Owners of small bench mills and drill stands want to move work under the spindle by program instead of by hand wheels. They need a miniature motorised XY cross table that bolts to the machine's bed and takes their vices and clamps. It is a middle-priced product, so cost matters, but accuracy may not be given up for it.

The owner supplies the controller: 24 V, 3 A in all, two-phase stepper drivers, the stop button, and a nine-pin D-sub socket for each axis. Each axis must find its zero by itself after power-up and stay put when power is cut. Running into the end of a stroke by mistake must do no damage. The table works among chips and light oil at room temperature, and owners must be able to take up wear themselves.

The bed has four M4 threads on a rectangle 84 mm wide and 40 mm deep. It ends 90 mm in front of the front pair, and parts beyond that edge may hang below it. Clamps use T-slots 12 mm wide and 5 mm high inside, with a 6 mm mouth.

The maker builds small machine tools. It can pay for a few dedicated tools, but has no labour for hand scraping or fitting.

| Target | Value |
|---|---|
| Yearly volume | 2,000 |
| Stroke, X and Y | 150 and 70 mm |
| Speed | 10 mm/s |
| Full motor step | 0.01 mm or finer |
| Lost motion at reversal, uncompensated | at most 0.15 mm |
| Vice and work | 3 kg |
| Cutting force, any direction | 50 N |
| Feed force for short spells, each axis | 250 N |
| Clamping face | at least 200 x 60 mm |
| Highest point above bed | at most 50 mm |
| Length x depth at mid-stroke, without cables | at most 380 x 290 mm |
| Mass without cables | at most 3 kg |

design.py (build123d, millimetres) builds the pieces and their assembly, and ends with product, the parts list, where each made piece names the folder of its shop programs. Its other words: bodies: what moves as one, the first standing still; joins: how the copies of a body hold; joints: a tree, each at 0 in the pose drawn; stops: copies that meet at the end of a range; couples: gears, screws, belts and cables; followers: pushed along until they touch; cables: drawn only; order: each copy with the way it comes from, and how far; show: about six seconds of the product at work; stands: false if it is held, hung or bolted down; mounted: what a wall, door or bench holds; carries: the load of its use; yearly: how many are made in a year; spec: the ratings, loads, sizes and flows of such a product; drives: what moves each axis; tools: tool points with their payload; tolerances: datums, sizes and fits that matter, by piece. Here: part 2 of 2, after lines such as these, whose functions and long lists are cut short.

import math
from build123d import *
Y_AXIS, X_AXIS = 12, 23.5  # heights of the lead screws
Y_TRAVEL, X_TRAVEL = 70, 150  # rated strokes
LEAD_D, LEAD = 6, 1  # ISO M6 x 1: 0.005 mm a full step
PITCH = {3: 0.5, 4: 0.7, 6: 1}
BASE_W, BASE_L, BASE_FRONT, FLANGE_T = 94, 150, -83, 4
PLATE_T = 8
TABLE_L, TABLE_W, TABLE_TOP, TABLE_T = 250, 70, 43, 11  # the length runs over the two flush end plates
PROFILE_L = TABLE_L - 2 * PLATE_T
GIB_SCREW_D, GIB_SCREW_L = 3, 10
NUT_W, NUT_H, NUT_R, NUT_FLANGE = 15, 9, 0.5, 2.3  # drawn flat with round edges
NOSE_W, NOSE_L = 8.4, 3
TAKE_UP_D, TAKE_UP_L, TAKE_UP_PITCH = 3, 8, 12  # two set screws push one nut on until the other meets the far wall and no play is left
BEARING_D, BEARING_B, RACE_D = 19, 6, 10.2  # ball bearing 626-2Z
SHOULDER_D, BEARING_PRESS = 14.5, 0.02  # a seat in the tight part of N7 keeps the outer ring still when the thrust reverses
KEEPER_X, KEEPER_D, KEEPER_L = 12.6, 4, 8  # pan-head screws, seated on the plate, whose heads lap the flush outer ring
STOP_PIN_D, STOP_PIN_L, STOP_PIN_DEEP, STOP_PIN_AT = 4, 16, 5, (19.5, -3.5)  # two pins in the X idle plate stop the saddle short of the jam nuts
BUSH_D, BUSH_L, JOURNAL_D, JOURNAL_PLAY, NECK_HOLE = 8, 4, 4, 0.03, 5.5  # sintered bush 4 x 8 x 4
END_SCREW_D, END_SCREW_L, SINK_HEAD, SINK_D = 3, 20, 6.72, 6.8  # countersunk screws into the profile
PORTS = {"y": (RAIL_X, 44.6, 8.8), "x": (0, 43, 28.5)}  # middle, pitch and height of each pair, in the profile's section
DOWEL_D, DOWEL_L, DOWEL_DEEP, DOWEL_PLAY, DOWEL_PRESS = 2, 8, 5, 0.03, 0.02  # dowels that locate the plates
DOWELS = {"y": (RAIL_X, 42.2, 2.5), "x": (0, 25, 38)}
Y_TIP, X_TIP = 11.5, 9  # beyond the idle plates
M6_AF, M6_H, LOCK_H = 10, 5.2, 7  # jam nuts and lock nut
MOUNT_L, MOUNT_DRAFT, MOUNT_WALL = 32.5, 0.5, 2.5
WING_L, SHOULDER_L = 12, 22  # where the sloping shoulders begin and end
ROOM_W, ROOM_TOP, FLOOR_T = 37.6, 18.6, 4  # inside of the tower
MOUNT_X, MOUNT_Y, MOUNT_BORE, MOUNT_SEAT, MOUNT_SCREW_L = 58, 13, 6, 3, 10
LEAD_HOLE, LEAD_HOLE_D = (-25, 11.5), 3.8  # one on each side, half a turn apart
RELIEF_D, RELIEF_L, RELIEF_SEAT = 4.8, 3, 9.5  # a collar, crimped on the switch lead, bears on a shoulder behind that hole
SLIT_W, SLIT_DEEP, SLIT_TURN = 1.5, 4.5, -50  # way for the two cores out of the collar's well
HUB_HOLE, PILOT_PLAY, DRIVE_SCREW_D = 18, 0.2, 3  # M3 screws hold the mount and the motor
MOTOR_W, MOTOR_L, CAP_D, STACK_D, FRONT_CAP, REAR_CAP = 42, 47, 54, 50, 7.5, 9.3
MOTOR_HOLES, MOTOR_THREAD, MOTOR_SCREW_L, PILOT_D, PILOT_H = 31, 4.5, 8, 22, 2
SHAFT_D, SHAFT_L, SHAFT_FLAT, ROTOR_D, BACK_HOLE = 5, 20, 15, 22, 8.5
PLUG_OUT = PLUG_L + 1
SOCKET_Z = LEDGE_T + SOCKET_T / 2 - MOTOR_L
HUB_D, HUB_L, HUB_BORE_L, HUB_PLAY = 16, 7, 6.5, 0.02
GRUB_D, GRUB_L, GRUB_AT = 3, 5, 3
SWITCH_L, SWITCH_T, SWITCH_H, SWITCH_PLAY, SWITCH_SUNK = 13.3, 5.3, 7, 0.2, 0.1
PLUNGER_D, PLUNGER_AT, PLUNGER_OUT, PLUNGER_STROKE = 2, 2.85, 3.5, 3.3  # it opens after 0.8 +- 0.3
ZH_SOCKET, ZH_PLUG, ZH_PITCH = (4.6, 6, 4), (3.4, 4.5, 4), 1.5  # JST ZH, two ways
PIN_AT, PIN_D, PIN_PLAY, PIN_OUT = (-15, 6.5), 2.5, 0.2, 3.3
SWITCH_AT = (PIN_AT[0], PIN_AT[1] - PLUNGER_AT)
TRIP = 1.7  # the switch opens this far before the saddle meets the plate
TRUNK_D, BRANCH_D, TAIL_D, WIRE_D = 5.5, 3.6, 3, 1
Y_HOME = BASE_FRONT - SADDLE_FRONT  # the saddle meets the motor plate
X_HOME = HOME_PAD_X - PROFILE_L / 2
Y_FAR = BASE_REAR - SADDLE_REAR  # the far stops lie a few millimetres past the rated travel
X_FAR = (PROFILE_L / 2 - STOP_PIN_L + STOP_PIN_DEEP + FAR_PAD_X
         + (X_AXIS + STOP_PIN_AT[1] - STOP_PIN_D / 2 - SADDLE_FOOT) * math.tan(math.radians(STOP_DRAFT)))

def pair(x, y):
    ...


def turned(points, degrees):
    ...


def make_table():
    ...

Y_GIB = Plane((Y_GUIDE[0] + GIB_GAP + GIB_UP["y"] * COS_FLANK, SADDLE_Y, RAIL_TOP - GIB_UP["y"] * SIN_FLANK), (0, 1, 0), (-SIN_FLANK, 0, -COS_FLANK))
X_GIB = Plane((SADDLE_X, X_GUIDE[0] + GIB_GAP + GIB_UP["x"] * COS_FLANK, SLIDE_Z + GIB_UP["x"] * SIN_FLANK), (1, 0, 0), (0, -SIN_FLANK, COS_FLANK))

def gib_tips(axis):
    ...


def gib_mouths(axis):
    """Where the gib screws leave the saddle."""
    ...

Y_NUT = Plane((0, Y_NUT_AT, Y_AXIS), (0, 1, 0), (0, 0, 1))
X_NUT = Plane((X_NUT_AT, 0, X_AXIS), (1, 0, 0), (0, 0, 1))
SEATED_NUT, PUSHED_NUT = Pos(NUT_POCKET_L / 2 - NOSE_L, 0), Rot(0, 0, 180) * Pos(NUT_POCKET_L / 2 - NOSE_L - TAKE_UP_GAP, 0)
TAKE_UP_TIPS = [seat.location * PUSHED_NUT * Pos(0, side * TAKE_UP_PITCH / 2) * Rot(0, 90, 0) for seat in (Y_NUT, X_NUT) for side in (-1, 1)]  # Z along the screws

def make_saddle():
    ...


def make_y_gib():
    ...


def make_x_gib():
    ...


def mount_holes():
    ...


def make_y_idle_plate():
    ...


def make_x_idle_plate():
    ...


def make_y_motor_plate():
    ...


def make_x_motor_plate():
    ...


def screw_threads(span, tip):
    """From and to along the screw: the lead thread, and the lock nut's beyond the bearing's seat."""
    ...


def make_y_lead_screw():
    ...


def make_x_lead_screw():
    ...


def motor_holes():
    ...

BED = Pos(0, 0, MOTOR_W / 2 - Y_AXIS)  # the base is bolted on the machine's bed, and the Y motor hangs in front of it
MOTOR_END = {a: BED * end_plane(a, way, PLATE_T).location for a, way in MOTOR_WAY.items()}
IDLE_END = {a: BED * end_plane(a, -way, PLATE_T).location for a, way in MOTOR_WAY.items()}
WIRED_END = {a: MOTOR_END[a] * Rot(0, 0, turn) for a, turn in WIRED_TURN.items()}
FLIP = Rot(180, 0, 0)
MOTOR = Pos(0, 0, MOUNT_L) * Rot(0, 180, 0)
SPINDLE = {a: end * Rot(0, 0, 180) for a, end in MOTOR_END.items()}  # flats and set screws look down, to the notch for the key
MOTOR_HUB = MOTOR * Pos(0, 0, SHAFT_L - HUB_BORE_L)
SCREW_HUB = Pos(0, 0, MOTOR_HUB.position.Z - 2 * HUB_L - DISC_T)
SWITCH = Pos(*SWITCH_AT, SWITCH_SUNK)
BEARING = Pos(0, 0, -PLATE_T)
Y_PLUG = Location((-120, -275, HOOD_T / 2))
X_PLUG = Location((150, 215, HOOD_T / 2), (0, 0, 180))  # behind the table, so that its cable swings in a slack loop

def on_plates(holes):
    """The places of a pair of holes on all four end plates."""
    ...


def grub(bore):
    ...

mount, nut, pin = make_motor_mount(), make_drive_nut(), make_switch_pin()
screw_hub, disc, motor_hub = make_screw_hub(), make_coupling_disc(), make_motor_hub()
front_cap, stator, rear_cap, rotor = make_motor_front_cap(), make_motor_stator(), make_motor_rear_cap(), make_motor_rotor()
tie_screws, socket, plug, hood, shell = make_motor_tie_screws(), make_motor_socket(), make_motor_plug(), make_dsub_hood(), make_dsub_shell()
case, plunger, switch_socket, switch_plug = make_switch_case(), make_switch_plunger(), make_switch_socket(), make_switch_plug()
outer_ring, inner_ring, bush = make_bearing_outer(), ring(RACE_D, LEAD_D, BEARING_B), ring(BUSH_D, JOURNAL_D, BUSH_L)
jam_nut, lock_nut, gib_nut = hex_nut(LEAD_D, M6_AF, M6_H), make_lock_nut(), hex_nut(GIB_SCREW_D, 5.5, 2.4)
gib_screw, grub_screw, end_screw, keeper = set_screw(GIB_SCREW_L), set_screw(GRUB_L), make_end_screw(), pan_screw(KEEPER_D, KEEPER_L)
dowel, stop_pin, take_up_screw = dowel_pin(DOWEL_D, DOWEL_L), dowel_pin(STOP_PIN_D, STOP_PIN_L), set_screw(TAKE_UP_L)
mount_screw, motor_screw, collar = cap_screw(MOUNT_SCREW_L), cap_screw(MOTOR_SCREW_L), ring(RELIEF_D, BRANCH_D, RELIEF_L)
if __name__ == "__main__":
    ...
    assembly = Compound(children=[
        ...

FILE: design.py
        BED * make_saddle(),  # Saddle-1
        BED * make_table(),  # Table-1
        BED * Y_GIB.location * make_y_gib(),  # Y gib-1
        BED * X_GIB.location * make_x_gib(),  # X gib-1
        *[BED * tip * Pos(0, 0, GIB_SCREW_L) * gib_screw for tip in gib_tips("y")],  # Y gib screw
        *[BED * tip * Pos(0, 0, GIB_SCREW_L) * gib_screw for tip in gib_tips("x")],  # X gib screw
        *[BED * mouth * gib_nut for a in "yx" for mouth in gib_mouths(a)],  # Gib nut
        *[BED * seat.location * at * nut for at in (SEATED_NUT, PUSHED_NUT) for seat in (Y_NUT, X_NUT)],  # Drive nut
        *[BED * tip * Pos(0, 0, TAKE_UP_L) * take_up_screw for tip in TAKE_UP_TIPS],  # Take-up screw
        IDLE_END["y"] * make_y_idle_plate(),  # Y idle plate-1
        IDLE_END["x"] * make_x_idle_plate(),  # X idle plate-1
        MOTOR_END["y"] * make_y_motor_plate(),  # Y motor plate-1
        MOTOR_END["x"] * make_x_motor_plate(),  # X motor plate-1
        *[at * Pos(0, 0, (SINK_HEAD - SINK_D) / 2) * end_screw for at in on_plates(PORTS)],  # End screw
        *[at * Pos(0, 0, -PLATE_T - DOWEL_L / 2) * dowel for at in on_plates(DOWELS)],  # Dowel
        *[IDLE_END["x"] * Pos(*at, STOP_PIN_DEEP - PLATE_T - STOP_PIN_L) * stop_pin for at in pair(*STOP_PIN_AT)],  # Stop pin
        SPINDLE["y"] * make_y_lead_screw(),  # Y lead screw-1
        SPINDLE["x"] * make_x_lead_screw(),  # X lead screw-1
        *[IDLE_END[a] * BEARING * outer_ring for a in "yx"],  # Bearing outer ring
        *[IDLE_END[a] * BEARING * inner_ring for a in "yx"],  # Bearing inner ring
        *[IDLE_END[a] * BEARING * Pos(*at) * FLIP * keeper for a in "yx" for at in pair(KEEPER_X, 0)],  # Bearing screw
        *[IDLE_END[a] * BEARING * FLIP * Pos(0, 0, k * M6_H) * Rot(0, 0, 30 * k) * jam_nut for a in "yx" for k in (0, 1)],  # Jam nut
        *[IDLE_END[a] * BEARING * Pos(0, 0, BEARING_B) * lock_nut for a in "yx"],  # Lock nut
        *[MOTOR_END[a] * Pos(0, 0, -BUSH_L) * bush for a in "yx"],  # Bush
        *[SPINDLE[a] * SCREW_HUB * screw_hub for a in "yx"],  # Screw hub
        *[SPINDLE[a] * SCREW_HUB * Pos(0, 0, HUB_L) * disc for a in "yx"],  # Coupling disc
        *[SPINDLE[a] * MOTOR_HUB * motor_hub for a in "yx"],  # Motor hub
        *[SPINDLE[a] * at * grub(bore) * grub_screw for a in "yx" for at, bore in ((SCREW_HUB, JOURNAL_D), (MOTOR_HUB, SHAFT_D))],  # Hub screw
        *[MOTOR_END[a] * mount for a in "yx"],  # Motor mount
        *[MOTOR_END[a] * Pos(*at, MOUNT_SEAT) * mount_screw for a in "yx" for at in mount_holes()],  # Mount screw
        *[MOTOR_END[a] * Pos(*at, MOUNT_L - FLOOR_T) * FLIP * motor_screw for a in "yx" for at in motor_holes()],  # Motor screw
        *[WIRED_END[a] * MOTOR * front_cap for a in "yx"],  # Motor front cap
        *[WIRED_END[a] * MOTOR * stator for a in "yx"],  # Motor stator
        *[WIRED_END[a] * MOTOR * rear_cap for a in "yx"],  # Motor rear cap
        *[WIRED_END[a] * MOTOR * tie_screws for a in "yx"],  # Motor tie screws
        *[WIRED_END[a] * MOTOR * socket for a in "yx"],  # Motor socket
        *[SPINDLE[a] * MOTOR * rotor for a in "yx"],  # Motor rotor
        *[WIRED_END[a] * MOTOR * plug for a in "yx"],  # Motor plug
        *[WIRED_END[a] * Pos(*PIN_AT) * pin for a in "yx"],  # Switch pin
        *[WIRED_END[a] * SWITCH * case for a in "yx"],  # Switch case
        *[WIRED_END[a] * SWITCH * plunger for a in "yx"],  # Switch plunger
        *[WIRED_END[a] * SWITCH * switch_socket for a in "yx"],  # Switch socket
        *[WIRED_END[a] * SWITCH * switch_plug for a in "yx"],  # Switch plug
        *[WIRED_END[a] * Pos(*LEAD_HOLE, RELIEF_SEAT - RELIEF_L) * collar for a in "yx"],  # Cable collar
        *[at * hood for at in (Y_PLUG, X_PLUG)],  # D-sub hood
        *[at * shell for at in (Y_PLUG, X_PLUG)],  # D-sub shell
    ])


# ---------------------------------------------------------------- product

def of(axis, name, count=1):
    """The copies of a piece that belong to one axis."""
    return [f"{name}-{'yx'.index(axis) * count + k + 1}" for k in range(count)]


def each(axis, *names):
    return [copy for name in names for copy in of(axis, name)]


def gib_screws(a):
    return [f"{a.upper()} gib screw-{k}" for k in (1, 2, 3)]


def spot(place, *point):
    return tuple((place * Pos(*point)).position)


def heading(place, *way):
    return tuple(Vector(spot(place, *way)) - place.position)


def made(name, material, finish, **more):
    return {name: {"folder": name.lower().replace(" ", "_"), "material": material, "finish": finish, **more}}


def thread(male, d, start, end):
    return {"male": male, "d": d, "pitch": PITCH[d], "from": start, "to": end}


FRAME, PROFILE = {"y": "base", "x": "table"}, {"y": "Base-1", "x": "Table-1"}
PAYLOAD, CUT, THRUST = 3, 50, 250  # estimates: kg of vice and work, N of cutting force, N from each screw
STEPPER = "NEMA 17 stepper motor, 42 x 47, D shaft 5, 1.8 deg, 1.8 A, 0.5 N m, JST PH socket"
DETECTOR = "long-stroke detector switch, 13.3 x 5.3 x 7, spring plunger 3.3 mm, NC, gold contacts 1 to 100 mA at 5 to 30 V, JST ZH socket"
COUPLING = "Oldham coupling 16 x 18, blind bores 4 and 5 with set screws, 0.7 N m, 1 mm offset"
DSUB = "D-sub 9 plug with hood, 5 A a pin"
MOTOR_PARTS = ("Motor front cap", "Motor stator", "Motor rear cap", "Motor tie screws", "Motor socket")
COUPLING_PARTS = ("Screw hub", "Coupling disc", "Motor hub")
STOP_PINS = {"y": [], "x": ["Stop pin-1", "Stop pin-2"]}
DRIVE_NUTS = [f"Drive nut-{k}" for k in (1, 2, 3, 4)]


def carried(a):
    """All that is fast to the profile of an axis."""
    A = a.upper()
    return [PROFILE[a], f"{A} idle plate-1", f"{A} motor plate-1",
            *each(a, "Bearing outer ring", "Bush", "Motor mount", *MOTOR_PARTS, "Motor plug", "Cable collar", "Switch case", "Switch socket", "Switch plug"),
            *[c for name in ("End screw", "Dowel", "Mount screw", "Motor screw") for c in of(a, name, 4)], *of(a, "Bearing screw", 2), *STOP_PINS[a]]


def spindle(a):
    return [f"{a.upper()} lead screw-1", *each(a, "Bearing inner ring", "Lock nut", *COUPLING_PARTS, "Motor rotor"),
            *of(a, "Jam nut", 2), *of(a, "Hub screw", 2)]


def put(copies, way, travel):
    return {"put": copies, "from": way, "travel": travel}


def slide_steps(a):
    """Gib, lead screw, end plates, switch and drive of one axis."""
    A, end, wired = a.upper(), MOTOR_END[a], WIRED_END[a]
    out, back, down = heading(end, 0, 0, 1), heading(end, 0, 0, -1), (0, 0, -1)
    gib_way, span = heading(gib_tips(a)[0], 0, 0, 1), BASE_L if a == "y" else PROFILE_L
    screws, dowels, hub_screws, jam_nuts = of(a, "End screw", 4), of(a, "Dowel", 4), of(a, "Hub screw", 2), of(a, "Jam nut", 2)
    return [
        put([f"{A} gib-1"], out, span + 10), put(gib_screws(a), gib_way, 15), put(of(a, "Gib nut", 3), gib_way, 8),
        put(dowels[:2], back, 10), put(dowels[2:], out, 10),
        {"group": f"{a} lead screw", "steps": [{"put": [f"{A} lead screw-1"]}, *[put([copy], out, span + 20) for copy in jam_nuts]]},
        put([f"@{a} lead screw"], back, span + 30),
        {"group": f"{a} idle end", "steps": [{"put": [f"{A} idle plate-1"]}, put(each(a, "Bearing outer ring", "Bearing inner ring"), out, 12),
                                             put(of(a, "Bearing screw", 2), out, 12), *[put([copy], out, 10) for copy in STOP_PINS[a]]]},
        put([f"@{a} idle end"], back, 30), put(screws[:2], back, 25), put(of(a, "Lock nut"), back, 20),
        {"group": f"{a} motor end", "steps": [{"put": [f"{A} motor plate-1"]}, put(of(a, "Bush"), out, 10)]},
        put([f"@{a} motor end"], out, 25), put(screws[2:], out, 25), put(of(a, "Switch pin"), out, 15),
        {"group": f"{a} switch", "steps": [{"put": each(a, "Switch case", "Switch plunger", "Switch socket")}, put(of(a, "Switch plug"), out, 8)]},
        {"group": f"{a} drive", "steps": [{"put": each(a, *MOTOR_PARTS, "Motor rotor")}, put(each(a, *COUPLING_PARTS), back, 12), put(hub_screws[1:], down, 12),
                                          put(of(a, "Motor mount"), back, 35), put(of(a, "Motor screw", 4), back, 40),
                                          put(of(a, "Cable collar"), back, 15), put([f"@{a} switch"], back, 15)]},
        put([f"@{a} drive"], out, 15), put(of(a, "Mount screw", 4), out, 25), put(hub_screws[:1], down, 20), put(of(a, "Motor plug"), heading(wired, -1, 0, 0), 12)]


def wiring(a, branch, fork, trunk, plug):
    """The forked cable of one axis. branch and fork are places and headings at the motor's end, trunk the way on to the plug."""
    def at(point, way):
        return [FRAME[a], spot(WIRED_END[a], *point), heading(WIRED_END[a], *way)]

    def core(side):
        """Out of the collar's well by its slit, down beside the switch, and round into the plug."""
        (u, v), slit = turned([(side * 0.6, 0), (1, 0)], SLIT_TURN)
        high, way = SLIT_DEEP / 2 + side * 0.6, SWITCH_AT[1] + side * ZH_PITCH / 2
        return [at((x + u, y + v, sheath), (0, 0, -1)), at((x + 3.7 * slit[0], y + 3.7 * slit[1], high), (*slit, 0)),
                at((lane, way, 7), (0, 0, 1)), at((lane, way, back), (0, 0, 1)),
                at(((lane + SWITCH_AT[0]) / 2, way, back + (SWITCH_AT[0] - lane) / 2), (1, 0, 0)), at((SWITCH_AT[0], way, back), (0, 0, -1))]

    x, y = LEAD_HOLE
    lane, back = SWITCH_AT[0] - 6.5, SWITCH_SUNK + SWITCH_H + 1 + ZH_PLUG[2]
    sheath = RELIEF_SEAT - RELIEF_L - 0.5  # where the sheath of the switch lead ends
    runs = [(TRUNK_D, [at(*fork), *trunk, ["base", tuple(plug.position), heading(plug, 1, 0, 0)]]),
            (TAIL_D, [at((-MOTOR_W / 2 - PLUG_OUT, 0, MOUNT_L - SOCKET_Z), (-1, 0, 0)), at(*fork)]),
            (BRANCH_D, [at((x, y, sheath), (0, 0, 1)), at((x, y, SHOULDER_L - 3), (0, 0, 1)), at(*branch), at(*fork)]),
            (WIRE_D, core(-1)), (WIRE_D, core(1))]
    return [{"d": d, "finish": "black rubber", "through": way} for d, way in runs]


product = {
    "name": "Motorised XY cross table",
    "yearly": 2000,
    "pieces": {
        **made("Base", "aluminium 6063-T6", "#ecebe7 anodised aluminium"),
        **made("Table", "aluminium 6063-T6", "#ecebe7 anodised aluminium"),
        **made("Saddle", "zinc", "#2f4a26 paint"),
        **made("Y idle plate", "aluminium 6061-T6", "#2c2e33 anodised aluminium"),
        **made("X idle plate", "aluminium 6061-T6", "#2c2e33 anodised aluminium"),
        **made("Y motor plate", "aluminium 6061-T6", "#2c2e33 anodised aluminium"),
        **made("X motor plate", "aluminium 6061-T6", "#2c2e33 anodised aluminium"),
        **made("Motor mount", "PA6-GF30", "#24262b plastic"),
        **made("Y lead screw", "steel C45", "steel", threads=[thread(True, LEAD_D, (0, 0, a), (0, 0, b)) for a, b in screw_threads(BASE_L, Y_TIP)]),
        **made("X lead screw", "steel C45", "steel", threads=[thread(True, LEAD_D, (0, 0, a), (0, 0, b)) for a, b in screw_threads(PROFILE_L, X_TIP)]),
        **made("Drive nut", "brass C360", "brass", threads=[thread(False, LEAD_D, (-NUT_FLANGE, 0, 0), (NOSE_L, 0, 0))]),
        **made("Y gib", "brass C360", "brass"),
        **made("X gib", "brass C360", "brass"),
        **made("Switch pin", "acetal (POM)", "black plastic"),
        **{name: {"bought": COUPLING, "material": "aluminium", "finish": "aluminium", "grams": 3.6,
                  "threads": [thread(False, GRUB_D, (0, HUB_D / 2, GRUB_AT), (0, bore / 2, GRUB_AT))]} for name, bore in (("Screw hub", JOURNAL_D), ("Motor hub", SHAFT_D))},
        "Coupling disc": {"bought": COUPLING, "material": "acetal (POM)", "finish": "black plastic", "grams": 0.9},
        "Motor front cap": {"bought": STEPPER, "material": "die-cast aluminium", "finish": "#26282b paint", "grams": 28,
                            "threads": [thread(False, DRIVE_SCREW_D, (x, y, 0), (x, y, -MOTOR_THREAD)) for x, y in motor_holes()]},
        "Motor stator": {"bought": STEPPER, "material": "laminated steel", "finish": "#141414 paint", "grams": 215},
        "Motor rear cap": {"bought": STEPPER, "material": "die-cast aluminium", "finish": "#26282b paint", "grams": 30},
        "Motor tie screws": {"bought": STEPPER, "material": "steel", "finish": "zinc steel", "grams": 9},
        "Motor socket": {"bought": STEPPER, "material": "PA6", "finish": "white plastic", "grams": 1},
        "Motor rotor": {"bought": STEPPER, "material": "steel", "finish": "ground steel", "grams": 87},
        "Motor plug": {"bought": "JST PHR-6 plug, 2 A a pin", "material": "PA6", "finish": "white plastic", "grams": 0.5},
        "Switch case": {"bought": DETECTOR, "material": "pbt", "finish": "black plastic", "grams": 0.7},
        "Switch plunger": {"bought": DETECTOR, "material": "acetal (POM)", "finish": "white plastic", "grams": 0.03},
        "Switch socket": {"bought": DETECTOR, "material": "PA6", "finish": "white plastic", "grams": 0.1},
        "Switch plug": {"bought": "JST ZHR-2 plug, 1 A a pin", "material": "PA6", "finish": "white plastic", "grams": 0.1},
        "D-sub hood": {"bought": DSUB, "material": "ABS", "finish": "dark grey plastic", "grams": 12},
        "D-sub shell": {"bought": DSUB, "material": "steel", "finish": "nickel", "grams": 4},
        "Cable collar": {"bought": "strain-relief crimp ring for a 3.6 mm cable, 4.8 x 3, 80 N pull", "material": "brass", "finish": "nickel", "grams": 0.2},
        "Bearing outer ring": {"bought": "BEARING 626"},
        "Bearing inner ring": {"bought": "BEARING 626"},
        "Bush": {"bought": "sintered bronze bush 4 x 8 x 4", "material": "sintered bronze SINT-A50, oil-soaked", "finish": "bronze, brass-coloured", "grams": 1.0},
        "Bearing screw": {"bought": "ISO7045 M4x8", "finish": "#c9b56a zinc steel"},
        "Jam nut": {"bought": "ISO4032 M6", "finish": "zinc steel"},
        "Lock nut": {"bought": "ISO7040 M6", "finish": "zinc steel"},
        "Y gib screw": {"bought": "ISO4026 M3x10", "finish": "blackened steel"},
        "X gib screw": {"bought": "ISO4026 M3x10", "finish": "blackened steel"},
        "Gib nut": {"bought": "ISO4032 M3", "finish": "zinc steel"},
        "Take-up screw": {"bought": "ISO4026 M3x8", "finish": "blackened steel"},
        "Hub screw": {"bought": "ISO4026 M3x5", "finish": "blackened steel"},
        "End screw": {"bought": "ISO10642 M3x20", "finish": "blackened steel"},
        "Mount screw": {"bought": "ISO4762 M3x10", "finish": "blackened steel"},
        "Motor screw": {"bought": "ISO4762 M3x8", "finish": "blackened steel"},
        "Stop pin": {"bought": "ISO2338 4x16"},
        "Dowel": {"bought": "ISO2338 2x8"},
    },
    "bodies": {
        "base": carried("y"),
        "saddle": ["Saddle-1", "Y gib-1", "X gib-1", *DRIVE_NUTS, *[c for a in "yx" for c in of(a, "Take-up screw", 2) + gib_screws(a) + of(a, "Gib nut", 3)]],
        "table": carried("x"),
        **{f"{a} spindle": spindle(a) for a in "yx"},
        **{f"{a} plunger": each(a, "Switch plunger", "Switch pin") for a in "yx"},
    },
    # The take-up screws have a polyamide locking patch (DIN 267-28), so that they stay set and can be set again after wear.
    # Ways, gibs and lead screws get lithium grease, NLGI 2, as they go together.
    # Mount and motor screws are tightened to 0.2 N m: 300 N each, or 20 MPa on the plastic, which it bears for good at 55 C.
    "joins": [join for a in "yx" for join in (
        [*of(a, "Bearing outer ring"), f"{a.upper()} idle plate-1", "press"], [*of(a, "Bush"), f"{a.upper()} motor plate-1", "press"],
        [*each(a, "Motor plug", "Motor socket"), "press"], [*each(a, "Switch plug", "Switch socket"), "press"], [*each(a, "Cable collar", "Motor mount"), "press"],
        *[[copy, PROFILE[a], "press"] for copy in of(a, "Dowel", 4)], *[[copy, "X idle plate-1", "press"] for copy in STOP_PINS[a]])],
    "joints": [
        {"name": "y", "type": "slide", "on": "base", "moves": "saddle", "at": spot(BED, 0, 0, Y_AXIS), "axis": [0, 1, 0], "range": [Y_HOME, Y_FAR]},
        {"name": "x", "type": "slide", "on": "saddle", "moves": "table", "at": spot(BED, 0, 0, X_AXIS), "axis": [1, 0, 0], "range": [X_HOME, X_FAR]},
        *[joint for a in "yx" for joint in (
            {"name": f"{a} screw", "type": "hinge", "on": FRAME[a], "moves": f"{a} spindle", "at": spot(IDLE_END[a] * BEARING, 0, 0, BEARING_B / 2), "axis": heading(MOTOR_END[a], 0, 0, 1)},
            {"name": f"{a} switch", "type": "slide", "on": FRAME[a], "moves": f"{a} plunger", "at": spot(WIRED_END[a], *PIN_AT, 0),
             "axis": heading(MOTOR_END[a], 0, 0, 1), "range": [0, PLUNGER_STROKE]})],
    ],
    # Of the two nuts on a screw, one drives each way.
    "couples": [{"follows": f"{a} screw", "drive": a, "ratio": 360 / LEAD, "between": [f"{a.upper()} lead screw-1", nut]} for a, nut in zip("yxyx", DRIVE_NUTS)],
    # The spring of each switch keeps its plunger on the pin's head, and returns both.
    "followers": [{"joint": f"{a} switch", "between": [*of(a, "Switch pin"), "Saddle-1"], "toward": -1} for a in "yx"],
    "stops": [{"joint": "y", "at": Y_HOME, "between": ["Saddle-1", "Y motor plate-1"]}, {"joint": "x", "at": X_HOME, "between": ["Saddle-1", "X motor plate-1"]},
              {"joint": "y", "at": Y_FAR, "between": ["Saddle-1", "Y idle plate-1"]}, {"joint": "x", "at": X_FAR, "between": ["Saddle-1", "Stop pin-1"]}],
    # At 1.8 A peak the motors give 0.17 N m at 600 rpm and 0.35 N m at low speed: 270 and 550 N through a lead of 1 mm at 25 % efficiency.
    # The screws lock themselves. Each motor turns 4.5 W into heat, which its case sheds at about 55 C.
    "drives": [{"joint": a, "by": each(a, "Motor stator", "Motor rotor"), "rated": THRUST, "peak": 2 * THRUST, "speed": 10, "brake": False} for a in "yx"],
    "tools": [{"on": "Table-1", "at": spot(BED, 0, 0, TABLE_TOP), "payload_kg": PAYLOAD}],
    # Supply: one rail, 24 V DC and 3 A, from the user's controller, which holds its fuse, the two chopper drivers and the stop button that cuts this rail.
    # Each axis has one cable from its D-sub 9 plug (5 A a pin), forked at the motor, with 4 x 0.25 mm2 (2.5 A a core) for the windings and 2 x AWG 26 for the switch:
    #   pins 1, 2 and 3, 4: windings A and B from that axis's driver, 1.8 A peak a phase, through the JST PH plug (2 A a pin);
    #   pins 5 and 9: COM and NC of the reference switch, through the JST ZH plug, to the controller's 5 V, 5 mA input; a broken lead reads as tripped.
    # There is no brake, encoder, fan or board on the table.
    "cables": [
        *wiring("y", ((-32, 4, 58), (-0.15, -0.2, 1)), ((-43, 0, 73), (-1, 0, 0.35)),
                [["base", (-89, -181, 17), (-1, -0.43, -0.1)], ["base", (-127, -200, 13), (-1, -0.55, -0.1)], ["base", (-165, -238, 8), (0, -1, 0)]], Y_PLUG),
        *wiring("x", ((-27, 5, 52), (-0.25, -0.2, 1)), ((-37.5, 0, 80), (-0.4, 0, 1)),
                [["table", (234, 46, 30), (1, 0.33, -0.1)], ["base", (240, 220, TRUNK_D / 2), (-1, 0.1, 0)]], X_PLUG)],
    # Each drive is built and wired aside: the switch lead goes through the mount, gets its collar and plug, and is drawn back with the switch.
    # The jam nuts are run on from the motor's end and locked at a gauge, one pitch short of the bearing's seat.
    # The take-up screws are started loose. Once an axis stands, a key beside its lead screw turns both in alike until it just drags at its tightest place.
    "order": [
        {"put": ["Base-1"]},
        put(["Saddle-1"], (0, -1, 0), 125), put(DRIVE_NUTS, (0, 0, 1), 25),
        put(of("y", "Take-up screw", 2), (0, -1, 0), 25), put(of("x", "Take-up screw", 2), (-1, 0, 0), 15), *slide_steps("y"),
        put(["Table-1"], (1, 0, 0), 160), *slide_steps("x"),
        *[put(each(a, "D-sub hood", "D-sub shell"), (0, 0, 1), 20) for a in "yx"],
    ],
    "show": [{"move": {"y": Y_HOME + TRIP}, "seconds": 1}, {"move": {"x": X_HOME + TRIP}, "seconds": 1.2}, {"move": {"y": Y_HOME + TRIP + Y_TRAVEL}, "seconds": 1.1},
             {"move": {"x": X_HOME + TRIP + X_TRAVEL}, "seconds": 1.8}, {"move": {"x": 0, "y": 0}, "seconds": 1.1}],
    "carries": [{"on": ["Table-1"], "newtons": 10 * PAYLOAD}],
    "stands": False, "mounted": ["Base-1"],
    "tolerances": {f"{a} idle plate": {"features": [{"at": (0, (BEARING_D - BEARING_PRESS) / 2, BEARING_B / 2 - PLATE_T), "size": "JS6", "ra": 0.8}]} for a in "YX"},
    "spec": {
        "grams": 2400,
        "volts": 24,
        "work": [{"drive": a, "by": "motor", "out": a, "travel": travel, "newtons": CUT, "rated": THRUST} for a, travel in (("y", Y_TRAVEL), ("x", X_TRAVEL))],
        "loads": [{"on": "Table-1", "newtons": CUT, "way": way, "at": spot(BED, X_TRAVEL / 2, 0, TABLE_TOP)} for way in ((1, 0, 0), (0, 1, 0), (0, 0, -1))],
        "mates": [[copy, "NEMA 17"] for a in "yx" for copy in of(a, "Motor mount")],
    },
}
